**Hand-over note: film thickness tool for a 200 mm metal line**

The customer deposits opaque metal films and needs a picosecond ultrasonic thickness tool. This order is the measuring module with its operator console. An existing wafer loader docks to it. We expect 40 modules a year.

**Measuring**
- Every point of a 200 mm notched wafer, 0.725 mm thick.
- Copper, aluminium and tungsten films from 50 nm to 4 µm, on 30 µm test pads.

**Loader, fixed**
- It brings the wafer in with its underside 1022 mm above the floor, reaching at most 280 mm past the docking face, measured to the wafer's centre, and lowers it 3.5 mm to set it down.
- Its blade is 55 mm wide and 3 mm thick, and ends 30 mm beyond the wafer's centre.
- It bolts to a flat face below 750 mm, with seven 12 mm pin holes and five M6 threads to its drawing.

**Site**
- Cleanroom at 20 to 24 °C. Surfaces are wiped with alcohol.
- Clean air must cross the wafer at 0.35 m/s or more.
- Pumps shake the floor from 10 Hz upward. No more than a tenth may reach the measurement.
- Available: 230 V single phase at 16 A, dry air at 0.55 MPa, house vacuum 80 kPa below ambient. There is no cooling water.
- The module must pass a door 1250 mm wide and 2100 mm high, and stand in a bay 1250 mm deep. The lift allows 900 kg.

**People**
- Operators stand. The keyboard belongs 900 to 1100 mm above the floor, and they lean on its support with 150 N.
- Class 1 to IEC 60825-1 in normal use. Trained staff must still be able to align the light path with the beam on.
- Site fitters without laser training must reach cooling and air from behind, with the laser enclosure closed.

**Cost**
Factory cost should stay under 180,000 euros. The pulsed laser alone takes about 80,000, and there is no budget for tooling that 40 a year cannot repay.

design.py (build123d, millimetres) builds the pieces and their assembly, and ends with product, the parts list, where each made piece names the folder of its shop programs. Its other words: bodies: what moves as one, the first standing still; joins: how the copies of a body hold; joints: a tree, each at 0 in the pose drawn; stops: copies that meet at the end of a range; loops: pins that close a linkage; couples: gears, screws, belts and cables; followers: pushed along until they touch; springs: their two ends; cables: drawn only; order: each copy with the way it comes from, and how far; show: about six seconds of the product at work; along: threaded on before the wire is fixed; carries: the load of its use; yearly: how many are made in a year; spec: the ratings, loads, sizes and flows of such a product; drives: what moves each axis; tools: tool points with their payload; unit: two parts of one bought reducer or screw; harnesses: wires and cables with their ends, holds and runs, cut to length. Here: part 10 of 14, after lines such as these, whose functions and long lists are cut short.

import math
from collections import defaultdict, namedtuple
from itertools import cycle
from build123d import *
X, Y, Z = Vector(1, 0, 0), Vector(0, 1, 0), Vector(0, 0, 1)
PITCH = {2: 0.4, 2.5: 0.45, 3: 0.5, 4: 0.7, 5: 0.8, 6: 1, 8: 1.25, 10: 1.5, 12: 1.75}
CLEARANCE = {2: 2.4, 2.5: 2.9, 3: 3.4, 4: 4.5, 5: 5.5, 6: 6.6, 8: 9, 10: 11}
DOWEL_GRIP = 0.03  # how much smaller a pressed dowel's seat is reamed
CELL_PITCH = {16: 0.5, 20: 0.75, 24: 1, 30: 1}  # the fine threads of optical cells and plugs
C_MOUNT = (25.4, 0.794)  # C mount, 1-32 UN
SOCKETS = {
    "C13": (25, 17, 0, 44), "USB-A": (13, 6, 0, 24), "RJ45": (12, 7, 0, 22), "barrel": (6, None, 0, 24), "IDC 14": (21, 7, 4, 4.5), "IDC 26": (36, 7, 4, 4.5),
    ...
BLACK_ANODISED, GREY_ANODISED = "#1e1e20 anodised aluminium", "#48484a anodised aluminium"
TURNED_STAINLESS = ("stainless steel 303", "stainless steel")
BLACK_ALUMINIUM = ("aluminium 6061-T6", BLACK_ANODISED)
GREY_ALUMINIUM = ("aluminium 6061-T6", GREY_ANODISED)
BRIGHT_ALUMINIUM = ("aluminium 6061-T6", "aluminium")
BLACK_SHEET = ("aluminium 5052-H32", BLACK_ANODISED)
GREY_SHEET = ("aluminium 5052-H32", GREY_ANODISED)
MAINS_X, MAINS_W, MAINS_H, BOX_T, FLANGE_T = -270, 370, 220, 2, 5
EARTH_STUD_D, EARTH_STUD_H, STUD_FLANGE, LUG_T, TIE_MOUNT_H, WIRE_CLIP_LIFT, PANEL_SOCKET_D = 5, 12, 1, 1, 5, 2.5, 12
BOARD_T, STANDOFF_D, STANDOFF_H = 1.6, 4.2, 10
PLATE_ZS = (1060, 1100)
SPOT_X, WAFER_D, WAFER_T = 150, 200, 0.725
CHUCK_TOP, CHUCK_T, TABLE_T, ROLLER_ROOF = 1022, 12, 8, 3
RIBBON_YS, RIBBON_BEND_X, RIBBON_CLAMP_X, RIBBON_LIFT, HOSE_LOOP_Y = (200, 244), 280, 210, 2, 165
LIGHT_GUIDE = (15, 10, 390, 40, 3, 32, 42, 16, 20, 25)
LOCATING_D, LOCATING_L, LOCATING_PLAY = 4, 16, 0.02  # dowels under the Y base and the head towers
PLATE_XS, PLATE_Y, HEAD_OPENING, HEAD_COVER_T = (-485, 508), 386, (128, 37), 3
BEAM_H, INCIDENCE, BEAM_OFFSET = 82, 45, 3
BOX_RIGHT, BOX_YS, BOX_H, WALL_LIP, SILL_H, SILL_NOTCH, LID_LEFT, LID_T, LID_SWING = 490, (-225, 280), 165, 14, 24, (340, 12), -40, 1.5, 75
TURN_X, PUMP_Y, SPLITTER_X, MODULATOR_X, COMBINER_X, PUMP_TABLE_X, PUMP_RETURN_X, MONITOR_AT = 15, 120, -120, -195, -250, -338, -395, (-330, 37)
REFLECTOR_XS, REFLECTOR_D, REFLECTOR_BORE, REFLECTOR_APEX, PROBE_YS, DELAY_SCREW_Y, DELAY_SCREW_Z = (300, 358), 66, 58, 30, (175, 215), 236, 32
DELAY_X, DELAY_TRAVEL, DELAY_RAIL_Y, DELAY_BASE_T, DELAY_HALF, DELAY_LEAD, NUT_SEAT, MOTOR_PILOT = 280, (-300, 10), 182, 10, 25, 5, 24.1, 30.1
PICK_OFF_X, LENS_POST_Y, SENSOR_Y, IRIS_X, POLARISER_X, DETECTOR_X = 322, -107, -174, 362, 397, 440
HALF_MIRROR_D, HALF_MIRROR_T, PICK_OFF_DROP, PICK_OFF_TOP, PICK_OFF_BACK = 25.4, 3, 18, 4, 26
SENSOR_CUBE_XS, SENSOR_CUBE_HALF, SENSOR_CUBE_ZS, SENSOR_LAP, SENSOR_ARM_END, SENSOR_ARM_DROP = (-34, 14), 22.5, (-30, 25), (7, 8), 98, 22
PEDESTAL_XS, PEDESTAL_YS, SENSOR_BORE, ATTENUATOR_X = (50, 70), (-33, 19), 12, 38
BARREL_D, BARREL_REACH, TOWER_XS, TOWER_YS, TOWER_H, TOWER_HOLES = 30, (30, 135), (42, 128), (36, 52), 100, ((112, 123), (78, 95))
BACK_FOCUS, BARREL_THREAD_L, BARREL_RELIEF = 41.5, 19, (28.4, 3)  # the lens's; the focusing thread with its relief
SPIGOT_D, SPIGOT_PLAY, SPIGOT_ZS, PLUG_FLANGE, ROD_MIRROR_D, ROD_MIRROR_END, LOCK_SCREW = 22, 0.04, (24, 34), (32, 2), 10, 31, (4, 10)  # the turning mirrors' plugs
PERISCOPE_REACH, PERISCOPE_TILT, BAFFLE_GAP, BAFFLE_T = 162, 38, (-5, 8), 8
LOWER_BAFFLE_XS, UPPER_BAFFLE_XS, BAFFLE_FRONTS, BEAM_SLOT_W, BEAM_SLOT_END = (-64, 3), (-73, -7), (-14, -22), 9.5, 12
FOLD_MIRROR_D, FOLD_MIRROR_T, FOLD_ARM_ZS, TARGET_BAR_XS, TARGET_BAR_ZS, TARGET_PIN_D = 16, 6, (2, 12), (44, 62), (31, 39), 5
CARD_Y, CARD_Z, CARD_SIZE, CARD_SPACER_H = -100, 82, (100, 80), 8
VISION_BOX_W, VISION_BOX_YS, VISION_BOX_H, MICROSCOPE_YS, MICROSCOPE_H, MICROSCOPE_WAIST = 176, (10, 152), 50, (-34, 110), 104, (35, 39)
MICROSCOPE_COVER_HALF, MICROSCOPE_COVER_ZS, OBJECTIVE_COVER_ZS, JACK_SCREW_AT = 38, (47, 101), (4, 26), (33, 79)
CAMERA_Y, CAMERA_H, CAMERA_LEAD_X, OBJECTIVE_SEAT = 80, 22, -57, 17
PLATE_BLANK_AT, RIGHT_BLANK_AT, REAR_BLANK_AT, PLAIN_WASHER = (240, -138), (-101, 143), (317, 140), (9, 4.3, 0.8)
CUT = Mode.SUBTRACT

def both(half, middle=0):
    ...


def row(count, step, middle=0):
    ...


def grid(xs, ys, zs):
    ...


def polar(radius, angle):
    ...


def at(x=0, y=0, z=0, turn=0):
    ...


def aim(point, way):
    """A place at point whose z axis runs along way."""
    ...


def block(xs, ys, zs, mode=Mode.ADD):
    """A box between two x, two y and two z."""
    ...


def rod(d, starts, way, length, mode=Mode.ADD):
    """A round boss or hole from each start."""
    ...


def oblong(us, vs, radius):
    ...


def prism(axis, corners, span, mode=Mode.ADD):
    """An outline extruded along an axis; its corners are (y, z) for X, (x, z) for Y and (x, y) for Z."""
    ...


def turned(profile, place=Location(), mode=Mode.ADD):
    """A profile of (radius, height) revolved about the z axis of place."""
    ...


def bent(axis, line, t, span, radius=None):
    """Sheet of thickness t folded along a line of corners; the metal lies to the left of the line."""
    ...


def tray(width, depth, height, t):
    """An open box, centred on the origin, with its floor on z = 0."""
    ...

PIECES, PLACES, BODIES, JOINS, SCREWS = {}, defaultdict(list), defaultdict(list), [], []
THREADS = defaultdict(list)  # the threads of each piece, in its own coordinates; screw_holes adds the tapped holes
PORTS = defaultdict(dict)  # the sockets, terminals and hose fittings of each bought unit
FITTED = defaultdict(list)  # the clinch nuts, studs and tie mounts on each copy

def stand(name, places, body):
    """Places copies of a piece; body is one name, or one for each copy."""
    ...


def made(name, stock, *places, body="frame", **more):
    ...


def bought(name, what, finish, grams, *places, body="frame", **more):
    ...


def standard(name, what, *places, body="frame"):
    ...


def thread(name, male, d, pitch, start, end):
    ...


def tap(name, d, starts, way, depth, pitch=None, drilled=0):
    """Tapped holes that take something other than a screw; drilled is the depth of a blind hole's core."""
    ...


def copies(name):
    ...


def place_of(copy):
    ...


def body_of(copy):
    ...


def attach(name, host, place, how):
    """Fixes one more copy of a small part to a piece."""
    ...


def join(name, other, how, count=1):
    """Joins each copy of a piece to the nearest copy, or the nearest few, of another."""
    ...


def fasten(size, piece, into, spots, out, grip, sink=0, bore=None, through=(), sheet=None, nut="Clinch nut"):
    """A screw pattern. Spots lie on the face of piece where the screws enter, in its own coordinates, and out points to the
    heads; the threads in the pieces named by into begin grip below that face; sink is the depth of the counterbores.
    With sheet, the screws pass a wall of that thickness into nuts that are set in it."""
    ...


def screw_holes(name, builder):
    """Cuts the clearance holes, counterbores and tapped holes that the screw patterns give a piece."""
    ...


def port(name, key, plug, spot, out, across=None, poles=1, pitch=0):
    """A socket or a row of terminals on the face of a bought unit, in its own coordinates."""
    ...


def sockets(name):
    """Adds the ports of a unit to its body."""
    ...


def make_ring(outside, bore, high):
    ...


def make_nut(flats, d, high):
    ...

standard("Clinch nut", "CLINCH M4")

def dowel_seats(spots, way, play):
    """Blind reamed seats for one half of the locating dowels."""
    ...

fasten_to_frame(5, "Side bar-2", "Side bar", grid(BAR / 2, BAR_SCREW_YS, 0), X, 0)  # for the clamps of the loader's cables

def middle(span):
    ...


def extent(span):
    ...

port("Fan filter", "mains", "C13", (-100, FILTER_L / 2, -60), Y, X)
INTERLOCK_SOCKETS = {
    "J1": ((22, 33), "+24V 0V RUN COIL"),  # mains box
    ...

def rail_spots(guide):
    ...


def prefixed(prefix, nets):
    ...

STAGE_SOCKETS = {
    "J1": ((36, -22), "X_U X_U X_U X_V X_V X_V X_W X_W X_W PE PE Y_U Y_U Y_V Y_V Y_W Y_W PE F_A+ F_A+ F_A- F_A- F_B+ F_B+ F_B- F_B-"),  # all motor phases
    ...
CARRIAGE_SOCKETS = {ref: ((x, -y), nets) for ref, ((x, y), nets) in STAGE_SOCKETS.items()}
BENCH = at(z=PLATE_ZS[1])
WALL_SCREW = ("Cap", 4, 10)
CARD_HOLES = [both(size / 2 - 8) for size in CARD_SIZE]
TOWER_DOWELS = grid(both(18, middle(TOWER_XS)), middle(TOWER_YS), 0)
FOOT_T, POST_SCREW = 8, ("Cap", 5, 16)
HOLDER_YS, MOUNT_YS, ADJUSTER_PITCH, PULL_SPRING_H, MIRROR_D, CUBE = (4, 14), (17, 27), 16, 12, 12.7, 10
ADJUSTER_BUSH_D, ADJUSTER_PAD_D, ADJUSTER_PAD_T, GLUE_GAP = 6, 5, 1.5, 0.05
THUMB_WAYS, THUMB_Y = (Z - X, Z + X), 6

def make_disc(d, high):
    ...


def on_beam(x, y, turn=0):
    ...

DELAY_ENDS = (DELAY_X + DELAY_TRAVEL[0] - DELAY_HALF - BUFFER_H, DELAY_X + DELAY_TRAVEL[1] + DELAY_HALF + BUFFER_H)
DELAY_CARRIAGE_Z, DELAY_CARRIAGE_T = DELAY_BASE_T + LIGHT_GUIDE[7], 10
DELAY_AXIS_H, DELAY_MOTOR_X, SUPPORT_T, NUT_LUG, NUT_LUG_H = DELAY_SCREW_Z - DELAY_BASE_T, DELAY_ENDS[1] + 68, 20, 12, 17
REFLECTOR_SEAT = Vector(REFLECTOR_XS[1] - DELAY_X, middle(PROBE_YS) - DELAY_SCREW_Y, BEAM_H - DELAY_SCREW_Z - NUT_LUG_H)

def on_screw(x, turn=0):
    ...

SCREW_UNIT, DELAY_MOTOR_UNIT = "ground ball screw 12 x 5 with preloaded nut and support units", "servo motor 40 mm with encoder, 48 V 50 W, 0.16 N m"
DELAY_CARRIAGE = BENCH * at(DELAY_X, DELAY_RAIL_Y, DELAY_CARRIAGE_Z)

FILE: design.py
stand("Buffer", [p * aim((0, 0, DELAY_CARRIAGE_Z + DELAY_CARRIAGE_T / 2 - DELAY_BASE_T), -X) for p in PLACES["Delay stop"]], "frame")
stand("Light rail", [BENCH * at(middle(DELAY_ENDS), DELAY_RAIL_Y, DELAY_BASE_T)], "frame")
stand("Light block", [BENCH * at(DELAY_X, DELAY_RAIL_Y, DELAY_BASE_T)], "delay carriage")
made("Delay carriage", BLACK_ALUMINIUM, DELAY_CARRIAGE, body="delay carriage")
made("Reflector bracket", BLACK_ALUMINIUM, on_screw(DELAY_X) * at(z=NUT_LUG_H), body="delay carriage")
bought("Retroreflector", "hollow corner cube, 58 aperture, in its housing", "black paint", 260, on_beam(REFLECTOR_XS[1], middle(PROBE_YS), 180), body="delay carriage")
bought("Ball screw", SCREW_UNIT, "steel", 360, on_screw(middle(DELAY_ENDS)), body="delay screw")
bought("Ball nut", SCREW_UNIT, "steel", 120, on_screw(DELAY_X + NUT_LUG), body="delay carriage")
bought("Screw support", SCREW_UNIT, "blackened steel", 200, on_screw(DELAY_ENDS[0], 180), on_screw(DELAY_ENDS[1]))
bought("Coupling", "clamping bellows coupling 8 to 8", "aluminium", 16, on_screw(DELAY_ENDS[1] + SUPPORT_T + 6.5) * Rot(0, 90, 0), body="delay screw")
made("Motor bracket", BLACK_ALUMINIUM, on_screw(DELAY_MOTOR_X))
bought("Delay motor", DELAY_MOTOR_UNIT, "#303133 paint", 380, on_screw(DELAY_MOTOR_X))
bought("Delay motor shaft", DELAY_MOTOR_UNIT, "steel", 20, on_screw(DELAY_MOTOR_X - 25) * Rot(0, 90, 0), body="delay screw")
port("Delay motor", "motor", "lead", (50, -20, -5), -Y)
port("Delay motor", "encoder", "lead", (66, -20, -5), -Y)
join("Coupling", "Ball screw", "clamp")
join("Coupling", "Delay motor shaft", "clamp")
fasten(("Cap", 2.5, 8), "Coupling", "Coupling", grid(6.6, 9.5, (4.5, 21.5)), Y, 10, sink=6.5)
fasten(("Cap", 5, 16), "Delay base", "Optics plate", grid(row(3, 135, middle(DELAY_ENDS) - 35), both(25, DELAY_SCREW_Y), DELAY_BASE_T), Z, DELAY_BASE_T, sink=5.5)
fasten(("Cap", 3, 12), "Light rail", "Y base, Delay base", rail_spots(LIGHT_GUIDE), Z, LIGHT_GUIDE[1], sink=4.5)
fasten(("Cap", 4, 35), "Delay stop", "Delay base", grid(6, both(9), 28), Z, 28)
fasten(("Cap", 3, 10), "Delay carriage", "Light block", grid(both(LIGHT_GUIDE[8] / 2), both(LIGHT_GUIDE[9] / 2), DELAY_CARRIAGE_T), Z, DELAY_CARRIAGE_T, sink=4)
fasten(("Cap", 4, 16), "Reflector bracket", "Delay carriage", grid(both(6), both(17), FOOT_T), Z, FOOT_T)
fasten(("Cap", 4, 20), "Reflector bracket", "Retroreflector", grid(REFLECTOR_SEAT.X + 12, both(15, REFLECTOR_SEAT.Y), REFLECTOR_SEAT.Z), X, 12)
fasten(("Cap", 3, 5), "Reflector bracket", "Reflector bracket", [tuple(REFLECTOR_SEAT + (6, -23, 23))], (Z - Y).normalized(), 0)  # it closes a spare hole in the bevel
fasten(("Cap", 4, 16), "Ball nut", "Delay carriage", grid(8, both(16), 0), X, 8)
fasten(POST_SCREW, "Screw support", "Delay base", grid(SUPPORT_T / 2, both(22), FOOT_T - DELAY_AXIS_H), Z, FOOT_T)
fasten(("Cap", 4, 16), "Motor bracket", "Delay base", grid(-6, both(27.5), FOOT_T - DELAY_AXIS_H), Z, FOOT_T)
fasten(("Cap", 4, 20), "Motor bracket", "Delay motor", [(-12, *polar(23, angle)) for angle in (45, 135, 225, 315)], -X, 12)


# ======================================================================== Measuring head, sensors and site camera

SPOT_DEPTH = PLATE_ZS[1] - CHUCK_TOP - WAFER_T
BARREL_AXIS = at(z=-SPOT_DEPTH) * Rot(0, INCIDENCE, 0)
# Each periscope has one mirror on the barrel's axis and one at the height of the beams; between them the light runs in the gap of two baffles.
PERISCOPE = at(*(BARREL_AXIS * at(z=PERISCOPE_REACH)).position) * Rot(0, PERISCOPE_TILT, 0)
PERISCOPE_LENGTH = (BEAM_H - PERISCOPE.position.Z) / math.sin(math.radians(PERISCOPE_TILT))
FOLDS = [PERISCOPE * Rot(0, 45 + (INCIDENCE - PERISCOPE_TILT) / 2, 0), PERISCOPE * at(-PERISCOPE_LENGTH) * Rot(0, -90 - PERISCOPE_TILT / 2, 0)]
BARREL_PLATE_T, BARREL_PLATE_HALF, BARREL_LOCK_WAYS = 12, 26, (-X - Y, X - Y)
BARREL_SEAT, LENS_SEAT = BARREL_AXIS * at(z=BARREL_REACH[1]), BACK_FOCUS - BARREL_REACH[1]
TARGET_X, TARGET_PIN_Y = middle(TARGET_BAR_XS), MICROSCOPE_YS[0] + 6
SPIGOT_R, CAMERA_LOCK_XS = (SPIGOT_D - SPIGOT_PLAY) / 2, (-15, middle(SPIGOT_ZS))


def make_head_tower():
    """Carries one lens barrel and its periscope; the origin lies on the plate over the measuring spot."""
    with BuildPart() as tower:
        block(TOWER_XS, TOWER_YS, (0, TOWER_H))
        tap("Head tower", 3, grid(TOWER_HOLES[0], TOWER_YS[0], TOWER_HOLES[1]), Y, 7, drilled=9)
        dowel_seats(TOWER_DOWELS, Z, LOCATING_PLAY)
        screw_holes("Head tower", tower)
    return tower.part


def make_lower_baffle():
    """The beams pass to the barrel through the notch in its lower end."""
    zs = (BAFFLE_GAP[0] - BAFFLE_T, BAFFLE_GAP[0])
    with BuildPart() as baffle:
        block(LOWER_BAFFLE_XS, (BAFFLE_FRONTS[0], TOWER_YS[0]), zs)
        prism("Z", oblong((-8, 12), both(7), 5.5), zs, CUT)
        screw_holes("Lower baffle", baffle)
    return baffle.part


def make_upper_baffle():
    """As it stands on the tower, its lower end is cut plumb, and the beams leave through a level slot that is open to the front."""
    (left, right), low, high, lean = UPPER_BAFFLE_XS, BAFFLE_GAP[1], BAFFLE_GAP[1] + BAFFLE_T, math.tan(math.radians(PERISCOPE_TILT))
    with BuildPart() as baffle:
        prism("Y", [(left, low), (right, low), (right - BAFFLE_T * lean, high), (left, high)], (BAFFLE_FRONTS[1], TOWER_YS[0]))
        with Locations(at(-PERISCOPE_LENGTH, BEAM_SLOT_END) * Rot(0, -PERISCOPE_TILT, 0)):
            Box(PERISCOPE_LENGTH, BEAM_SLOT_END - BAFFLE_FRONTS[1], BEAM_SLOT_W, align=(Align.MIN, Align.MAX, Align.CENTER), mode=CUT)
        screw_holes("Upper baffle", baffle)
    return baffle.part


def make_target_bar():
    """The alignment target is set on its pin and clamped under the washer."""
    with BuildPart() as bar:
        block(TARGET_BAR_XS, (MICROSCOPE_YS[0], TOWER_YS[0]), TARGET_BAR_ZS)
        rod(TARGET_PIN_D - DOWEL_GRIP, (TARGET_X, TARGET_PIN_Y, TARGET_BAR_ZS[0]), Z, extent(TARGET_BAR_ZS), CUT)
        screw_holes("Target bar", bar)
    return bar.part


def make_barrel_plate():
    """The barrel is screwed along its fine thread to focus, 0.1 mm in 36 degrees, and two thumb screws lock it."""
    side = [(14, -BARREL_PLATE_HALF), (BARREL_PLATE_HALF, -14), (BARREL_PLATE_HALF, TOWER_YS[0])]
    with BuildPart() as plate:
        prism("Z", side + [(-x, y) for x, y in side[::-1]], (-BARREL_PLATE_T, 0))
        tap("Barrel plate", BARREL_D, (0, 0, 0), -Z, BARREL_PLATE_T)
        for way in BARREL_LOCK_WAYS:
            tap("Barrel plate", 3, (0, 0, -BARREL_PLATE_T / 2), way, BARREL_D)
        screw_holes("Barrel plate", plate)
    return plate.part


def make_lens_barrel():
    length, radius, shoulder, (neck, groove) = extent(BARREL_REACH), BARREL_D / 2, 1 - BARREL_THREAD_L, BARREL_RELIEF
    relief = [(radius, shoulder), (neck / 2, shoulder), (neck / 2, shoulder + groove), (radius, shoulder + groove)]
    with BuildPart() as barrel:
        turned([(6, -length), (9, -length), (radius, 17 - length), *relief, (radius, 1), (9, 1), (9, LENS_SEAT), (6, LENS_SEAT)])
        rod(2.5, (0, 0, -30), BARREL_LOCK_WAYS[0], BARREL_D, CUT)  # vent
    return barrel.part


def make_barrel_lens():
    return make_disc(17.9, 7)


def make_fold_arm():
    """It is turned on its screw to aim the mirror, whose face lies in the origin."""
    with BuildPart() as arm:
        block(both(7), (-16, TOWER_YS[0]), FOLD_ARM_ZS)
        block(both(7), both(FOLD_MIRROR_D / 2 + 0.5), (0, FOLD_MIRROR_T), CUT)
        screw_holes("Fold arm", arm)
    return arm.part


def make_fold_mirror():
    return make_disc(FOLD_MIRROR_D, FOLD_MIRROR_T)


def make_half_mirror():
    """It turns the pump aside where that meets the origin; the probe passes its bevelled straight edge."""
    edge = Vector(-BEAM_OFFSET, BEAM_OFFSET, 0)
    with BuildPart() as half:
        rod(HALF_MIRROR_D, edge, X + Y, HALF_MIRROR_T)
        split(bisect_by=Plane(edge, z_dir=Y), keep=Keep.BOTTOM)
    return half.part


def make_pickoff_block():
    seat = HALF_MIRROR_T * math.sqrt(2)
    with BuildPart() as holder:
        prism("Z", [(3, 2), (3, seat - 3), (seat + 13, -13), (PICK_OFF_BACK, -13), (PICK_OFF_BACK, 2)], (-PICK_OFF_DROP, PICK_OFF_TOP))
        screw_holes("Pickoff block", holder)
    return holder.part


def make_pickoff_post():
    side = [(22, 0), (22, FOOT_T), (9, FOOT_T, 3), (9, BEAM_H - PICK_OFF_DROP)]
    with BuildPart() as post:
        prism("X", side + [(-c[0], *c[1:]) for c in side[::-1]], (-6, PICK_OFF_BACK))
        screw_holes("Pickoff post", post)
    return post.part


def make_sensor_cube():
    """The origin lies where the picked-off beam turns toward the position sensor."""
    (left, right), top = SENSOR_CUBE_XS, SENSOR_CUBE_ZS[1]
    with BuildPart() as cube:
        block(SENSOR_CUBE_XS, both(SENSOR_CUBE_HALF), SENSOR_CUBE_ZS)
        block((right, right + SENSOR_LAP[0]), both(SENSOR_CUBE_HALF), (top - SENSOR_LAP[1], top))
        rod(14, (0, SENSOR_CUBE_HALF, 0), -Y, SENSOR_CUBE_HALF, CUT)
        rod(26, (-12, -SENSOR_CUBE_HALF, -3), Y, 16, CUT)
        rod(SPIGOT_D, (left, 0, 0), X, 42, CUT)
        tap("Sensor cube", LOCK_SCREW[0], (-middle(SPIGOT_ZS), SENSOR_CUBE_HALF, 0), -Y, SENSOR_CUBE_HALF)
        rod(SENSOR_BORE, (0, 0, 0), X, right, CUT)
        tap("Sensor cube", 3, (11, -3, top), -Z, 5, drilled=7)
        screw_holes("Sensor cube", cube)
    return cube.part


def make_sensor_arm():
    """Carries the cube on one end and the position sensor in the other."""
    left, top, (front, back), (ear, ear_end) = SENSOR_CUBE_XS[1], SENSOR_CUBE_ZS[1], PEDESTAL_YS, PEDESTAL_XS
    with BuildPart() as arm:
        prism("Z", [(left, back), (left, -SENSOR_CUBE_HALF), (ear, -SENSOR_CUBE_HALF, 8.5), (ear, front), (ear_end, front), (ear_end, -13, 8.5), (SENSOR_ARM_END, -13),
                    (SENSOR_ARM_END, 13), (ear_end, 13, 8.5), (64, back)], (-SENSOR_ARM_DROP, top))  # round inside corners
        block((left, left + SENSOR_LAP[0] + 0.5), PEDESTAL_YS, (top - SENSOR_LAP[1], top), CUT)
        rod(SENSOR_BORE, (left, 0, 0), X, SENSOR_ARM_END, CUT)
        tap("Sensor arm", 16, (SENSOR_ARM_END, 0, 0), -X, 12, drilled=14)
        tap("Sensor arm", 3, (ATTENUATOR_X, -SENSOR_CUBE_HALF, 0), Y, SENSOR_CUBE_HALF)
        screw_holes("Sensor arm", arm)
    return arm.part


def make_attenuator():
    with BuildPart() as cell:
        turned([(0, -1), (4.5, -1), (4.5, -4), (SENSOR_BORE / 2 - 0.05, -4), (SENSOR_BORE / 2 - 0.05, 4), (4.5, 4), (4.5, 1), (0, 1)])
    return cell.part


def make_turning_plug():
    """It is turned on its plain spigot to aim the mirror, and locked by a set screw; the origin is the middle of the mirror."""
    (nose, seat), (flange, flange_t), socket = SPIGOT_ZS, PLUG_FLANGE, (ROD_MIRROR_D + GLUE_GAP) / 2
    with BuildPart() as plug:
        turned([(socket, nose), (SPIGOT_R - 0.5, nose), (SPIGOT_R, nose + 0.5), (SPIGOT_R, seat), (flange / 2, seat), (flange / 2, seat + flange_t), (0, seat + flange_t),
                (0, ROD_MIRROR_END), (socket, ROD_MIRROR_END)])
        screw_holes("Turning plug", plug)
    return plug.part


def make_rod_mirror():
    with BuildPart() as mirror_rod:
        rod(ROD_MIRROR_D, (0, 0, ROD_MIRROR_END), -Z, ROD_MIRROR_END + ROD_MIRROR_D)
        split(bisect_by=Plane((0, 0, 0), z_dir=(0, 1, -1)), keep=Keep.BOTTOM)
    return mirror_rod.part


def make_sensor_pedestal():
    (left, right), top = PEDESTAL_XS, BEAM_H - SENSOR_ARM_DROP
    with BuildPart() as pedestal:
        prism("Y", [(left, 0), (right + 17, 0), (right + 17, FOOT_T), (right, FOOT_T, 5), (right, top), (left, top)], PEDESTAL_YS)
        screw_holes("Sensor pedestal", pedestal)
    return pedestal.part


def make_position_sensor(name="Position sensor"):
    with BuildPart() as sensor:
        turned([(0, -10), (8, -10), (8, 0), (12, 0), (12, 22), (4, 22), (4, 30), (0, 30)])
        sockets(name)
    return sensor.part


DETECTOR_HOLES = (both(34), (-64, 34))
# The detector board's sockets lie on their sides: place, nets from pin 1 on, and the way out
DETECTOR_SOCKETS = {"J1": ((20, 30), "S_+15V S_-15V S_GND", Y), "J2": ((30, 13), "SIGNAL S_GND", X), "J3": ((30, -33), "S_LEVEL S_GND", X)}


def make_detector_board():
    """The origin lies on the photodiode."""
    with BuildPart() as board:
        prism("Z", oblong(both(40), (-70, 40), 2), (0, BOARD_T))
        screw_holes("Detector board", board)
    return board.part


def make_detector_bracket():
    with BuildPart() as bracket:
        bent("Y", [(0, BEAM_H + 40), (0, 0), (22, 0)], BOX_T, both(42))
        rod(STANDOFF_D, [(0, y, BEAM_H + z) for y, z, _ in grid(*DETECTOR_HOLES, 0)], X, BOX_T, CUT)
        screw_holes("Detector bracket", bracket)
    return bracket.part


SENSOR_NETS, MONITOR_NETS, HEAD_NETS = prefixed("S", "+15V -15V GND X Y SUM LEVEL POWER"), prefixed("M", "+15V -15V GND X Y SUM RETURN"), "X1 X2 Y1 Y2 BIAS"
CARD_SOCKET_X = 46  # the headers' mouths stand clear of the shield
CARD_SOCKETS = {"J1": ((-CARD_SOCKET_X, 13), SENSOR_NETS, -X), "J2": ((-CARD_SOCKET_X, -10), "S_+15V S_-15V S_GND S_LEVEL S_GND", -X),
                "J3": ((CARD_SOCKET_X, 6), HEAD_NETS, X), "J4": ((CARD_SOCKET_X, -15), MONITOR_NETS, X)}


def make_amplifier_card():
    with BuildPart() as card:
        prism("Z", oblong(*[both(size / 2) for size in CARD_SIZE], 2), (0, BOARD_T))
        screw_holes("Amplifier card", card)
    return card.part


def make_board_spacer():
    return make_ring(6, CLEARANCE[3], CARD_SPACER_H)


def make_card_shield():
    with BuildPart() as shield:
        prism("Z", oblong(both(CARD_SIZE[0] / 2 + 2), both(CARD_SIZE[1] / 2), 2), (0, LID_T))
        screw_holes("Card shield", shield)
    return shield.part


def make_microscope_block():
    """The lamp shines through the splitter cube and down the objective; the image comes back and goes up to the camera."""
    (front, back), step = MICROSCOPE_YS, HEAD_OPENING[1] + 2
    with BuildPart() as microscope:
        prism("X", [(front, OBJECTIVE_SEAT), (step, OBJECTIVE_SEAT), (step, 0), (back, 0), (back, MICROSCOPE_H), (front, MICROSCOPE_H)], both(MICROSCOPE_WAIST[0]))
        block(both(TOWER_XS[0] - 1), MICROSCOPE_YS, (MICROSCOPE_WAIST[1], MICROSCOPE_H))
        tap("Microscope block", 20, (0, 0, OBJECTIVE_SEAT), Z, 8, drilled=BEAM_H - OBJECTIVE_SEAT)
        rod(SPIGOT_D, (0, front, BEAM_H), Y, 14 - front, CUT)
        tap("Microscope block", LOCK_SCREW[0], (0, -middle(SPIGOT_ZS), MICROSCOPE_H), -Z, MICROSCOPE_H - BEAM_H)
        rod(9, (0, 0, BEAM_H), Y, back, CUT)
        rod(12, (0, front, MICROSCOPE_COVER_ZS[0] + 9), Y, -front, CUT)  # for the alignment target
        tap("Microscope block", 16, (0, back, BEAM_H), -Y, 12, drilled=14)
        rod(16, (0, CAMERA_Y, BEAM_H - CUBE / 2), Z, MICROSCOPE_H, CUT)
        screw_holes("Microscope block", microscope)
    return microscope.part


def make_microscope_cover():
    with BuildPart() as cover:
        prism("Y", oblong(both(MICROSCOPE_COVER_HALF), MICROSCOPE_COVER_ZS, 4), (-BOX_T, 0))
        rod(33, (0, 0, BEAM_H), -Y, BOX_T, CUT)  # round the turning plug
        tap("Microscope cover", 3, (JACK_SCREW_AT[0], -BOX_T, JACK_SCREW_AT[1]), Y, BOX_T)
        screw_holes("Microscope cover", cover)
    return cover.part


def make_objective_cover():
    with BuildPart() as cover:
        prism("Y", oblong(both(MICROSCOPE_WAIST[0]), OBJECTIVE_COVER_ZS, 1), (-BOX_T, 0))
        screw_holes("Objective cover", cover)
    return cover.part


def make_objective():
    with BuildPart() as objective:
        turned([(0, -59), (5, -59), (5, -60), (8, -60), (12, -52), (12, 0), (10, 0), (10, 5), (0, 5)])
    return objective.part


def make_vision_box():
    with BuildPart() as box:
        tray(VISION_BOX_W, extent(VISION_BOX_YS), VISION_BOX_H, BOX_T)
        rod(16, (0, CAMERA_Y - middle(VISION_BOX_YS), 0), Z, BOX_T, CUT)
        rod(18, (CAMERA_LEAD_X, CAMERA_Y - middle(VISION_BOX_YS), 0), Z, BOX_T, CUT)  # the camera's cable
        screw_holes("Vision box", box)
    return box.part


def make_camera_block():
    """The origin lies where the image turns toward the camera."""
    with BuildPart() as holder:
        block((-20, 34), both(24), both(CAMERA_H))
        rod(16, (0, 0, 0), -Z, CAMERA_H, CUT)
        rod(SPIGOT_D, (-20, 0, 0), X, 54, CUT)
        tap("Camera block", LOCK_SCREW[0], grid(CAMERA_LOCK_XS, 0, CAMERA_H), -Z, CAMERA_H)
        screw_holes("Camera block", holder)
    return holder.part


def make_vision_lamp():
    return make_position_sensor("Vision lamp")


def make_beam_monitor():
    return make_position_sensor("Beam monitor")


def make_camera_lens():
    """Its plain barrel turns in the block to square the camera to the stage, and a set screw locks it."""
    with BuildPart() as lens:
        turned([(0, -10), (SPIGOT_R, -10), (SPIGOT_R, 0), (15, 0), (15, 22), (12.7, 22), (12.7, 26), (0, 26)])
    return lens.part


def make_camera():
    with BuildPart() as camera:
        prism("Z", oblong(both(14.5), both(14.5), 2), (0, 30))
        rod(C_MOUNT[0], (0, 0, 0), Z, 8, CUT)
        sockets("Camera")
    return camera.part


TOWERS = [BENCH * at(SPOT_X, turn=turn) for turn in (180, 0)]
PICK_OFF, SENSOR, MICROSCOPE_FACE = on_beam(PICK_OFF_X, -BEAM_OFFSET), on_beam(PICK_OFF_X, SENSOR_Y), BENCH * at(SPOT_X, MICROSCOPE_YS[0])
CAMERA = BENCH * at(SPOT_X, CAMERA_Y, MICROSCOPE_H + BOX_T + CAMERA_H)
CARD = BENCH * at(BOX_RIGHT + BOX_T - STANDOFF_H, CARD_Y, CARD_Z, -90) * Rot(90, 0, 0)
DETECTOR = on_beam(DETECTOR_X, BEAM_OFFSET, -90) * Rot(90, 0, 0)
made("Head tower", GREY_ALUMINIUM, *TOWERS)
stand("Locating dowel", [p * at(x, y, -LOCATING_L / 2) for p in TOWERS for x, y, _ in TOWER_DOWELS], "frame")
made("Barrel plate", BLACK_ALUMINIUM, *[p * BARREL_SEAT for p in TOWERS], threads=THREADS["Barrel plate"])
made("Lens barrel", TURNED_STAINLESS, *PLACES["Barrel plate"], threads=THREADS["Lens barrel"])
bought("Barrel lens", "achromatic lens 18 x 7, f 45", "clear", 5, *[p * at(z=LENS_SEAT) for p in PLACES["Lens barrel"]], material="glass")
made("Lower baffle", GREY_ALUMINIUM, *[p * PERISCOPE for p in TOWERS])
made("Upper baffle", GREY_ALUMINIUM, *PLACES["Lower baffle"])
made("Target bar", BRIGHT_ALUMINIUM, TOWERS[1])
standard("Target pin", f"ISO2338 {TARGET_PIN_D}x20", TOWERS[1] * aim((TARGET_X, TARGET_PIN_Y, TARGET_BAR_ZS[1] - 1), -Z))
stand("Plain washer", [TOWERS[1] * at(TARGET_X, -16, TARGET_BAR_ZS[1])], "frame")
TARGET_WASHER = copies("Plain washer")[-1]
made("Fold arm", GREY_ALUMINIUM, *[p * fold for p in TOWERS for fold in FOLDS])
bought("Fold mirror", "dielectric mirror 16 x 6", "chrome", 3, *PLACES["Fold arm"], material="glass")
made("Pickoff post", BLACK_ALUMINIUM, BENCH * at(PICK_OFF_X, -9))
made("Pickoff block", GREY_ALUMINIUM, PICK_OFF)
bought("Half mirror", "D-shaped mirror 25.4 x 3", "chrome", 2, PICK_OFF, material="glass")
made("Lens post", BLACK_ALUMINIUM, BENCH * at(PICK_OFF_X, LENS_POST_Y))
bought("Lens cell", "lens f 150 in a cell M30 x 1", BLACK_ANODISED, 45, on_beam(PICK_OFF_X, LENS_POST_Y) * Rot(90, 0, 0))
bought("Thumb screw", "knurled thumb screw M3 x 20 with brass tip", "stainless steel", 3,
       *[p * aim((0, THUMB_Y, BEAM_H), way) * at(z=radius) for post, radius in (("Ring post", 8), ("Lens post", 15)) for p in PLACES[post] for way in THUMB_WAYS])
stand("Thumb screw", [p * aim((0, 0, -BARREL_PLATE_T / 2), way) * at(z=BARREL_D / 2) for p in PLACES["Barrel plate"] for way in BARREL_LOCK_WAYS], "frame")
made("Sensor cube", GREY_ALUMINIUM, SENSOR)
made("Sensor arm", GREY_ALUMINIUM, SENSOR)
bought("Attenuator", "neutral density filter in a ring 11.9 x 8", BLACK_ANODISED, 1.5, SENSOR * aim((ATTENUATOR_X, 0, 0), X))
made("Sensor pedestal", BLACK_ALUMINIUM, SENSOR * at(z=-BEAM_H))
bought("Position sensor", "position-sensing photodiode head M16 x 0.5, 15 V", "aluminium", 30, SENSOR * at(SENSOR_ARM_END) * Rot(0, 90, 0))
made("Turning plug", GREY_ALUMINIUM, SENSOR * Rot(0, -90, 0), on_beam(SPOT_X, 0) * Rot(90, 0, 180), CAMERA * Rot(0, 90, -90))
bought("Rod mirror", "rod mirror 10 x 36, cut at 45 degrees", "chrome", 6, *PLACES["Turning plug"], material="glass")
LOCKS = [SENSOR * aim((-middle(SPIGOT_ZS), 0, 0), Y), on_beam(SPOT_X, -middle(SPIGOT_ZS)), *[CAMERA * at(x) for x in CAMERA_LOCK_XS]]
standard("Lock screw", "ISO4026 M{}x{}".format(*LOCK_SCREW), *[p * at(z=SPIGOT_R + LOCK_SCREW[1]) for p in LOCKS])
made("Detector board", ("FR4", "green plastic"), DETECTOR)
made("Detector bracket", BLACK_SHEET, BENCH * at(DETECTOR_X + STANDOFF_H - BOX_T, BEAM_OFFSET))
stand("Board standoff", [DETECTOR * at(*p) for p in grid(*DETECTOR_HOLES, -STANDOFF_H)], "frame")
made("Amplifier card", ("FR4", "green plastic"), CARD)
stand("Board standoff", [CARD * at(*p) for p in grid(*CARD_HOLES, -STANDOFF_H)], "frame")
stand("Board spacer", [CARD * at(*p) for p in grid(*CARD_HOLES, BOARD_T)], "frame")
made("Card shield", BLACK_SHEET, CARD * at(z=BOARD_T + CARD_SPACER_H))
made("Microscope block", BLACK_ALUMINIUM, BENCH * at(SPOT_X), threads=THREADS["Microscope block"])
made("Microscope cover", GREY_SHEET, MICROSCOPE_FACE)
made("Objective cover", ("aluminium 5052-H32", "#23283a anodised aluminium"), MICROSCOPE_FACE)
standard("Jack screw", "ISO4026 M3x10", MICROSCOPE_FACE * aim((JACK_SCREW_AT[0], -10, JACK_SCREW_AT[1]), -Y))  # it lifts the cover off
standard("Jack nut", "ISO4032 M3", MICROSCOPE_FACE * aim((JACK_SCREW_AT[0], -BOX_T, JACK_SCREW_AT[1]), -Y))
bought("Objective", "microscope objective 5x, 34 working distance, M20 x 0.75", "chrome", 120, BENCH * at(SPOT_X, 0, OBJECTIVE_SEAT))
made("Vision box", GREY_SHEET, BENCH * at(SPOT_X, middle(VISION_BOX_YS), MICROSCOPE_H))
bought("Vision lamp", "LED spot lamp M16 x 0.5, 24 V 3 W", "aluminium", 30, on_beam(SPOT_X, MICROSCOPE_YS[1]) * Rot(-90, 0, 0))
bought("Beam monitor", "quadrant photodiode head with attenuator and amplifier, M16 x 0.5, 15 V", "aluminium", 30, on_beam(*MONITOR_AT, 90) * Rot(90, 0, 0))
made("Camera block", BLACK_ALUMINIUM, CAMERA)
bought("Camera lens", "relay lens, plain barrel 22 to C mount", "black paint", 60, CAMERA * aim((-20, 0, 0), -X))
bought("Camera", "CCD camera 29 x 29 x 30, 12 V 3 W", "#303133 paint", 50, CAMERA * aim((-42, 0, 0), -X))
port("Camera", "video", "M12 8", (14.5, 0, 15), X)
for optic in ("Vision lamp", "Position sensor", "Beam monitor"):
    port(optic, "lead", "lead", (0, 0, 30), Z)
fasten(("Cap", 3, 10), "Microscope cover", "Microscope block", grid(both(MICROSCOPE_COVER_HALF - 5), -BOX_T, both(22, middle(MICROSCOPE_COVER_ZS))) + grid(26, -BOX_T, (69, 90)), -Y, BOX_T)
fasten(("Cap", 3, 10), "Objective cover", "Microscope block", grid(both(30), -BOX_T, OBJECTIVE_SEAT + 4), -Y, BOX_T)
thread("Camera", False, *C_MOUNT, (0, 0, 0), (0, 0, 8))
for optic, thread_d, span in (("Lens cell", 30, (0, -10)), ("Position sensor", 16, (0, -10)), ("Vision lamp", 16, (0, -10)), ("Beam monitor", 16, (0, -10)),
                              ("Objective", 20, (0, 5)), ("Lens barrel", BARREL_D, (1 - BARREL_THREAD_L, 1))):
    thread(optic, True, thread_d, CELL_PITCH[thread_d], (0, 0, span[0]), (0, 0, span[1]))
thread("Camera lens", True, *C_MOUNT, (0, 0, 22), (0, 0, 26))
thread("Thumb screw", True, 3, PITCH[3], (0, 0, 20), (0, 0, 0.5))
join("Splitter cube-2", "Microscope block", "glue")
join("Barrel lens", "Lens barrel", "glue")
join("Rod mirror", "Turning plug", "glue")
fasten(("Button", 3, 5), "Turning plug", "Turning plug", [(*polar(8, -45), SPIGOT_ZS[1] + PLUG_FLANGE[1])], Z, 0)  # the plug is turned by this head
join("Fold mirror", "Fold arm", "glue")
join("Half mirror", "Pickoff block", "glue")
join("Target pin", "Target bar", "press")
for dowel, seat in zip(copies("Locating dowel"), ["X carriage"] * 2 + ["Optics plate"] * 4):
    join(dowel, seat, "press")
for standoff, sheet_piece in zip(copies("Board standoff")[6:], ["Detector bracket"] * 4 + ["Right wall"] * 4):
    join(standoff, sheet_piece, "press")
for d, carried, seats in ((4, "Barrel plate", [BARREL_SEAT * at(x, 0, -BARREL_PLATE_T / 2) for x in (-20, 5)]), (4, "Fold arm", [fold * at(z=middle(FOLD_ARM_ZS)) for fold in FOLDS]),
                          (3, "Lower baffle", [PERISCOPE * at(x, 0, BAFFLE_GAP[0] - BAFFLE_T / 2) for x in (-55, -15)]),
                          (3, "Upper baffle", [PERISCOPE * at(x, 0, BAFFLE_GAP[1] + BAFFLE_T / 2) for x in (-58, -20)])):
    fasten(("Cap", d, 20), "Head tower", carried, [(seat * at(y=TOWER_YS[1])).position for seat in seats], Y, extent(TOWER_YS), sink=d + 0.5)
fasten(("Cap", 3, 20), "Head tower-2", "Target bar", grid(both(5, TARGET_X), TOWER_YS[1], middle(TARGET_BAR_ZS)), Y, extent(TOWER_YS), sink=3.5)
fasten(("Cap", 4, 10), TARGET_WASHER, "Target bar", [(0, 0, 0.8)], Z, 0.8)
fasten(("Cap", 3, 5), "Target bar", "Target bar", grid(TARGET_X, (2, 22), TARGET_BAR_ZS[1]), Z, 0)  # the target's edge lies against their heads
fasten(("Cap", 4, 20), "Pickoff block", "Pickoff post", [(19.5, -5, PICK_OFF_TOP)], Z, PICK_OFF_TOP + PICK_OFF_DROP, sink=10)
fasten(POST_SCREW, "Pickoff post", "Optics plate", grid(10, both(16.5), FOOT_T), Z, FOOT_T)
fasten(("Cap", 5, 50), "Optics plate", "Head tower", [(SPOT_X + side * x, side * middle(TOWER_YS), -extent(PLATE_ZS)) for side in (-1, 1) for x in both(30, middle(TOWER_XS))], -Z, extent(PLATE_ZS))
LENS_POST_SPOTS = grid(both(30), 7.5, FOOT_T)
stand("Plain washer", [place_of("Lens post-1") * at(*p) for p in LENS_POST_SPOTS], "frame")
fasten(("Cap", 4, 16), "Lens post", "Optics plate", LENS_POST_SPOTS, Z, FOOT_T, sink=-PLAIN_WASHER[2])
fasten(("Cap", 4, 35), "Camera block", "Microscope block", [(-12, -18, CAMERA_H), (24, 18, CAMERA_H)], Z, 2 * CAMERA_H + BOX_T, sink=18, through=["Vision box"])
fasten(("Button", 3, 16), "Card shield", "Board standoff", grid(*CARD_HOLES, LID_T), Z, LID_T + CARD_SPACER_H + BOARD_T, through=["Amplifier card"])
for face, spots in ((-X, grid(SENSOR_CUBE_XS[0], both(13), 19)), (-Y, grid((-24, -5), -SENSOR_CUBE_HALF, 19)), (Z, [(3, -1, SENSOR_CUBE_ZS[1])])):
    fasten(("Button", 3, 5), "Sensor cube", "Sensor cube", spots, face, 0)  # they blank the holes for the alignment targets
fasten(POST_SCREW, "Sensor pedestal", "Optics plate", grid(PEDESTAL_XS[1] + 10, both(18, middle(PEDESTAL_YS)), FOOT_T), Z, FOOT_T)
fasten(("Cap", 4, 35), "Sensor arm", "Sensor pedestal", grid(PEDESTAL_XS[0] + 6, both(20, middle(PEDESTAL_YS)), SENSOR_CUBE_ZS[1]), Z, SENSOR_CUBE_ZS[1] + SENSOR_ARM_DROP, sink=20)
fasten(("Cap", 3, 20), "Sensor cube", "Sensor arm", grid(SENSOR_CUBE_XS[1] + SENSOR_LAP[0] / 2, (-18, 14), SENSOR_CUBE_ZS[1]), Z, SENSOR_LAP[1])
stand("Cap screw M3x20", [SENSOR * aim((ATTENUATOR_X, 0.05 - SENSOR_BORE / 2 - 20, 0), -Y)], "frame")
FILTER_SCREW = copies("Cap screw M3x20")[-1]  # its tip holds the attenuator
fasten(WALL_SCREW, "Detector bracket", "Optics plate", grid(14, both(28), BOX_T), Z, BOX_T)
fasten(("Button", 3, 6), "Detector board", "Board standoff", grid(*DETECTOR_HOLES, BOARD_T), Z, BOARD_T)
fasten(("Cap", 6, 80), "Microscope block", "Optics plate", grid(both(24), 50, MICROSCOPE_H) + [(-24, 98, MICROSCOPE_H)], Z, MICROSCOPE_H, sink=40)
fasten(WALL_SCREW, "Vision box", "Microscope block", grid(both(24), 25 - middle(VISION_BOX_YS), BOX_T), Z, BOX_T)

# ======================================================================== Harnesses: how they are described

Cable = namedtuple("Cable", "kind d bend")  # bend: the inner radius at rest, in diameters
Node = namedtuple("Node", "name at way off words")  # an end or a hold; a tied bundle stands off its seat along off
Line = namedtuple("Line", "stock nets amps way loose")  # a cable, or loose wires side by side
HARNESSES, MARKED = [], {"keyed": "a numbered sleeve at each end"}

FEED, CORD, CONTROL, PAIR = Cable("3x2.5 cable", 8.5, 3), Cable("3x1 cable", 6.3, 3), Cable("4x0.34 cable", 5.2, 3), Cable("2x0.25 cable", 4.2, 3)
SIGNALS = {cores: Cable(f"{cores}x0.25 cable", d, 3) for cores, d in ((3, 4.4), (6, 5.6), (8, 6))}
SERVO, STEPPER, SCREENED = Cable("grey 4x0.5 screened cable", 6.2, 5), Cable("6x0.34 screened cable", 6.5, 5), Cable("grey 8x0.14 screened twisted-pair cable", 5.4, 5)
COAX, PATCH, SERIAL, VIDEO = Cable("grey coax RG58", 5, 5), Cable("Cat6 patch cable", 5, 4), Cable("serial data cable", 5, 4), Cable("video cable", 6, 4)
USB, MONITOR_LEAD, REFERENCE, FLAT = Cable("white USB cable", 3, 4), Cable("12 V supply cable", 3.5, 3), Cable("white coax", 5, 5), Cable("white ribbon 26-way", 1, 4)
UMBILICAL, THIN_COAX, STAGE_RIBBON = Cable("laser umbilical cable", 14, 3), Cable("grey coax RG174", 2.8, 5), Cable("blue ribbon 26-way", 1, 4)
LIGHT_SERVO, MOTOR_FLEX, SENSOR_RIBBON = Cable("4x0.34 screened cable", 5.6, 5), Cable("AWG24 flex", 1.4, 2), Cable("grey ribbon 14-way", 1, 4)
SIGNAL_FLEX, ENCODER_LEAD = Cable("AWG28 flex", 0.9, 2), Cable("8x0.08 screened cable", 4.6, 5)
AIR, PILOT, COOLANT = Cable("clear PU hose 6.35x4", 6.35, 3), Cable("black PU hose 4x2.5", 4, 3), Cable("clear PU hose 8x5", 8, 3)
HEAVY_WIRE, MAINS_WIRE, LIGHT_WIRE, FINE_WIRE = Cable("2.5 mm2", 3.7, 2), Cable("1.5 mm2", 3, 2), Cable("0.75 mm2", 2.3, 2), Cable("AWG22", 1.6, 2)
DRIVE_WIRE, THIN_WIRE, ENCODER_PAIR = Cable("1 mm2", 2.6, 2), Cable("AWG26", 1, 2), Cable("AWG28 flex twisted pair", 0.9, 2)
THIN_SIGNALS = {cores: Cable(f"{cores}x0.14 cable", d, 3) for cores, d in ((3, 3.9), (4, 4.2), (6, 4.8), (16, 6.4))}
CORE_COLOURS = "white brown green yellow grey pink blue red black violet".split()  # DIN 47100
NET_COLOURS = {"L": "brown", "N": "blue", "PE": "green-yellow", "+48V": "red", "+24V": "red", "24F": "red", "0V": "black", "RTN": "black",
               "SHUTTER+": "yellow", "SHUTTER-": "blue", "SHUT": "white", "GUARD": "yellow", "WATCH": "blue", "S_+15V": "yellow", "S_-15V": "blue", "S_GND": "white", "EARTH": "green", "BOND": "red"}
NET_COLOURS.update(zip(MONITOR_NETS.split(), cycle(("yellow", "blue", "white"))))


class Slack(int):
    """So many millimetres more than a run needs, left free between its holds."""


def rounded(vector):
    return [round(v, 2) + 0.0 for v in vector]


def end_of(name, **words):
    """The end at a port, named "Copy-1.port", and the pins that follow in its name."""
    if not isinstance(name, str):
        return (name, []) if isinstance(name, Node) else name
    copy, key, *pins = name.split(".")
    if copy in BOARD_SOCKETS:
        spot, _, out = (*BOARD_SOCKETS[copy][key], Z)[:3]
        mouth = Plane(place_of(copy) * aim((*spot, BOARD_T + 3 * (out != Z)), out) * at(z=12))
        words = {"board": copy, "ref": key, "out": rounded(mouth.z_dir), **MARKED, **words}
        return Node(f"{copy} {key}", mouth.origin, Vector(words.get("exit", mouth.z_dir)), None, words), pins
    plug, place, _, pitch = PORTS[copy.rpartition("-")[0]][key]
    mouth = Plane(place_of(copy) * place * at(z=SOCKETS[plug][2]))
    words = {"on": copy, "by": plug, "at": rounded(mouth.origin), "out": rounded(mouth.z_dir), "row": rounded(mouth.x_dir), **({"pitch": pitch} if pitch else MARKED), **words}
    return Node(f"{copy} {key}", mouth.origin + mouth.z_dir * SOCKETS[plug][3], Vector(words.get("exit", mouth.z_dir)), None, words), pins


def lug(host, seat, axis, out, stud="Earth stud", sheet=BOX_T):
    """A ring terminal under a nut, on a stud of its own."""
    welded = stud == "Earth stud"
    copy = attach(stud, host, aim(seat, axis) * at(z=0 if welded else -sheet), "weld" if welded else "press")
    seat = Vector(seat) + axis * STUD_FLANGE * welded
    stand("Earth nut", [aim(seat, axis) * at(z=LUG_T)], body_of(host))
    return Node(copy, seat + out * 11 + axis * 2, out, None, {"on": copy, "by": "ring M5", "at": rounded(seat), "out": rounded(out), "row": rounded(axis)})

def screw_lug(number, out):
    """A ring terminal under a screw's washer."""
    screw, seat = next(s.copy for s in SCREWS if s.piece == f"Plain washer-{number}"), Plane(PLACES["Plain washer"][number - 1])
    words = {"on": screw, "by": "ring M4", "at": rounded(seat.origin), "out": rounded(out), "row": rounded(seat.z_dir)}
    return Node(screw, seat.origin + out * 11 + seat.z_dir * 2, out, None, words)


def tie(copy, seat, off, along):
    """A cable tie round the bundle and a member that runs beside it."""
    return Node(None, Vector(seat), along, off, {"tie": copy})


def mount(host, seat, off, along):
    """A cable tie on a stick-on mount."""
    return tie(attach("Tie mount", host, Location(Plane(seat, along, off)), "glue"), Vector(seat) + off * TIE_MOUNT_H, off, along)


def clamp(host, seat, off, along):
    """A stick-on clamp round a flat cable."""
    copy = attach("Ribbon clamp", host, Location(Plane(seat, along, off)), "glue")
    return breakout(Vector(seat) + off * RIBBON_LIFT, along, by=copy, row=rounded(off.cross(along)))


def screwed(name, host, place, size, spot, **words):
    """Screws one more copy of a small part to a piece; spot lies on its top."""
    stand(name, [place], body_of(host))
    FITTED[host].append(copies(name)[-1])
    fasten(size, copies(name)[-1], host.rpartition("-")[0], [spot], Z, spot[2], **words)
    return copies(name)[-1]


def saddle(host, seat, off, along, sheet=None):
    """A cable tie on a screwed saddle, for what flexes or is heavy."""
    copy = screwed("Tie saddle", host, Location(Plane(seat, along, off)), ("Button", 4, 8), (7.5, 0, TIE_MOUNT_H), sink=2.5, sheet=sheet)
    return tie(copy, Vector(seat) + off * TIE_MOUNT_H, off, along)


def loop_clamp(host, seat, off, along):
    """A screwed clamp round a flat cable that flexes."""
    copy = screwed("Loop clamp", host, Location(Plane(seat, along, off)), ("Button", 3, 10), (0, -21.5, 2 * RIBBON_LIFT))
    return breakout(Vector(seat) + off * RIBBON_LIFT, along, by=copy, row=rounded(off.cross(along)))


def clip(host, seat, off, along):
    """A stick-on clip round one wire."""
    copy = attach("Wire clip", host, Location(Plane(seat, along, off)), "glue")
    return breakout(Vector(seat) + off * WIRE_CLIP_LIFT, along, by=copy)


def loop(first, last, way, reach):
    """The steps of a rolling loop between two holds, whose bend begins reach beyond them."""
    span = last.at - first.at
    radius = (span + (last.off - first.off) * 3).length / 2
    return [first, round(2 * reach + math.pi * radius), go(zip("xyz", first.at + first.off * 3 + way * reach)), go(zip("xyz", first.at + span / 2 + way * (reach + radius))),
            go(zip("xyz", last.at + last.off * 3 + way * reach)), last]


def breakout(place, along, **words):
    return Node(None, Vector(place), along, Vector(), words)


def cable(stock, nets, amps, *way):
    return Line(stock, nets.split(), amps, way, False)


def wires(stock, nets, amps, *way):
    return Line(stock, nets.split(), amps, way, True)


def lead(stock, *way):
    """A hose, or a cable that is bought with its plugs."""
    return Line(stock, [], 0, way, False)


def corners(start, leaves, steps, goal, arrives, reach):
    """The points of a run, which leaves and arrives straight. A step is a move, or go() with the coordinates that change."""
    ahead = (goal - start).normalized()
    reach = min(reach, (goal - start).length / 4) if min(ahead.dot(leaves), ahead.dot(arrives)) > 0.7 else reach
    points = [start, start + leaves * reach]
    for step in steps:
        points.append(points[-1] + step if isinstance(step, Vector) else Vector(*[step.get(axis, v) for axis, v in zip("xyz", points[-1])]))
    kept = [start]
    for point, following in zip([*points[1:], goal - arrives * reach], [*points[2:], goal - arrives * reach, goal]):
        if (point - kept[-1]).cross(following - kept[-1]).length > 0.5 * (following - kept[-1]).length:
            kept.append(point)
    return [rounded(point) for point in kept[1:]]


def free_length(points, radius):
    """The length of a run through these points, with its corners rounded and a little slack."""
    legs = [Vector(b) - Vector(a) for a, b in zip(points, points[1:])]
    length = sum(leg.length for leg in legs)
    for before, after in zip(legs, legs[1:]):
        half = math.radians(before.get_angle(after)) / 2
        length -= 2 * min(radius, before.length / math.tan(half), after.length / math.tan(half)) * (math.tan(half) - half)
    return math.ceil(length + 0.5)


def harness(name, after, *lines, cover=None):
    """Lines that share holds form a bundle between them. Wires and thin cables are dressed by hand; hoses and thick cables spring from hold to hold, as does a run whose free length is given."""
    ends, holds, runs, joined, sheet = {}, {}, [], {}, {"wires": [], "cables": []}
    ways = [[end_of(line.way[0])[0], *line.way[1:-1], end_of(line.way[-1])[0]] for line in lines]

    def passing(*nodes):
        return [line for line, way in zip(lines, ways) if all(any(isinstance(n, Node) and n == node for n in way) for node in nodes)]

    def bundle(*nodes):
        """Radius and bend radius of what passes all these nodes."""
        inside = passing(*nodes)
        ds = sorted(line.stock.d for line in inside for _ in range(len(line.nets) if line.loose else 1))
        radius = max(sum(ds[-2:]), 1.2 * math.hypot(*ds) * (len(ds) > 2)) / 2
        return radius, radius + 1.2 * max(line.stock.d * line.stock.bend for line in inside)

    def enter(node):
        if node.name:
            ends[node.name] = node.words
            return node.name, node.at
        centre = node.at + node.off * bundle(node)[0]
        hold = {**node.words, "at": rounded(centre), "along": rounded(node.way)}
        key = next((key for key, known in holds.items() if known == hold), f"hold {len(holds) + 1}")
        holds[key] = hold
        return key, centre

    for line, way in zip(lines, ways):
        marks = [k for k, node in enumerate(way) if isinstance(node, Node)]
        for i, j in zip(marks, marks[1:]):
            (first, start), (last, goal) = enter(way[i]), enter(way[j])
            if last not in joined.get(first, ()):  # else it finds its way through the runs that are there
                branch = joined.get(first, {first}) | joined.get(last, {last})
                joined.update(dict.fromkeys(branch, branch))
                length, slack = (sum(step for step in way[i + 1:j] if type(step) is kind) for kind in (int, Slack))
                steps = [step for step in way[i + 1:j] if not isinstance(step, int)]
                bend = bundle(way[i], way[j])[1]
                points = corners(start, way[i].way, steps, goal, -way[j].way if way[j].name else way[j].way, bend + 2)
                if slack or not length and any(other.stock.d > 6 or "hose" in other.stock.kind for other in passing(way[i], way[j])):
                    length = free_length([start, *points, goal], bend) + slack
                several = sum(len(other.nets) if other.loose else 1 for other in passing(way[i], way[j])) > 2
                runs.append({"via": [first, length, *points, last], "dressed": not length, **({"cover": cover} if cover and several else {})})
        pins = [end_of(line.way[k])[1] or [str(n + 1) for n in range(len(line.nets))] for k in (0, -1)]
        cores = [[net, a, b, NET_COLOURS.get(net.rstrip("0123456789"), colour), line.amps * (net != "PE")] for net, a, b, colour in zip(line.nets, *pins, cycle(CORE_COLOURS))]
        if "ribbon" in line.stock.kind:
            cores = [[net, a, b, line.stock.kind.split()[0], amps] for net, a, b, _, amps in cores]
        if line.loose:
            sheet["wires"] += [[net, f"{way[0].name}.{a}", f"{way[-1].name}.{b}", f"{line.stock.kind} {colour}", amps] for net, a, b, colour, amps in cores]
        else:
            sizes = {} if "ribbon" in line.stock.kind else {"d": line.stock.d}
            sheet["cables"].append({"kind": line.stock.kind, **sizes, "from": way[0].name, "to": way[-1].name, **({"cores": cores} if cores else {})})
    HARNESSES.append({"name": name, "after": after, "ends": ends, "holds": holds, "runs": runs, **sheet})


def make_tie_mount():
    with BuildPart() as base:
        prism("Z", oblong(both(9.5), both(8), 2), (0, 1.5))
        block(both(5), both(4), (0, TIE_MOUNT_H))
        block(both(2.5), both(4), (1.5, 3.5), CUT)
    return base.part


def make_ribbon_clamp():
    with BuildPart() as holder:
        prism("Z", oblong(both(7.5), both(20), 2), (0, 2 * RIBBON_LIFT))
        block(both(7.5), both(17), both(0.5, RIBBON_LIFT), CUT)
    return holder.part


def make_tie_saddle():
    with BuildPart() as base:
        prism("Z", oblong((-5, 13), both(6), 1), (0, TIE_MOUNT_H))
        block(both(2.5), both(6), (1.5, 3.5), CUT)
        screw_holes("Tie saddle", base)
    return base.part


def make_loop_clamp():
    with BuildPart() as holder:
        prism("Z", oblong(both(7.5), (-25, 18.5), 1), (0, 2 * RIBBON_LIFT))
        block(both(7.5), both(17), both(0.5, RIBBON_LIFT), CUT)
        screw_holes("Loop clamp", holder)
    return holder.part


def make_wire_clip():
    with BuildPart() as holder:
        prism("Z", oblong(both(11), both(7), 1), (0, 1.2))
        prism("X", [(-4, 0), (4, 0), (3, 2 * WIRE_CLIP_LIFT, 1.5), (-3, 2 * WIRE_CLIP_LIFT, 1.5)], both(11))
        rod(LIGHT_WIRE.d, (-11, 0, WIRE_CLIP_LIFT), X, 22, CUT)
    return holder.part


def make_box_stud():
    with BuildPart() as stud:
        rod(EARTH_STUD_D, (0, 0, 0), Z, EARTH_STUD_H)
        chamfer(stud.edges().sort_by(Axis.Z)[-1], 0.6)
    return stud.part


def make_earth_stud():
    with BuildPart() as stud:
        add(make_box_stud())
        rod(2 * EARTH_STUD_D, (0, 0, 0), Z, STUD_FLANGE)
    return stud.part


def make_earth_nut():
    with BuildPart() as nut:
        add(make_nut(8, EARTH_STUD_D, 5))
        add(make_ring(10, EARTH_STUD_D, 1))
    return nut.part


go = dict
BOARD_SOCKETS = {"Interlock board-1": INTERLOCK_SOCKETS, "Stage board-1": STAGE_SOCKETS, "Carriage board-1": CARRIAGE_SOCKETS, "Detector board-1": DETECTOR_SOCKETS, "Amplifier card-1": CARD_SOCKETS}
bought("Tie mount", "self-adhesive cable tie mount 19 x 16, black", "black plastic", 1)
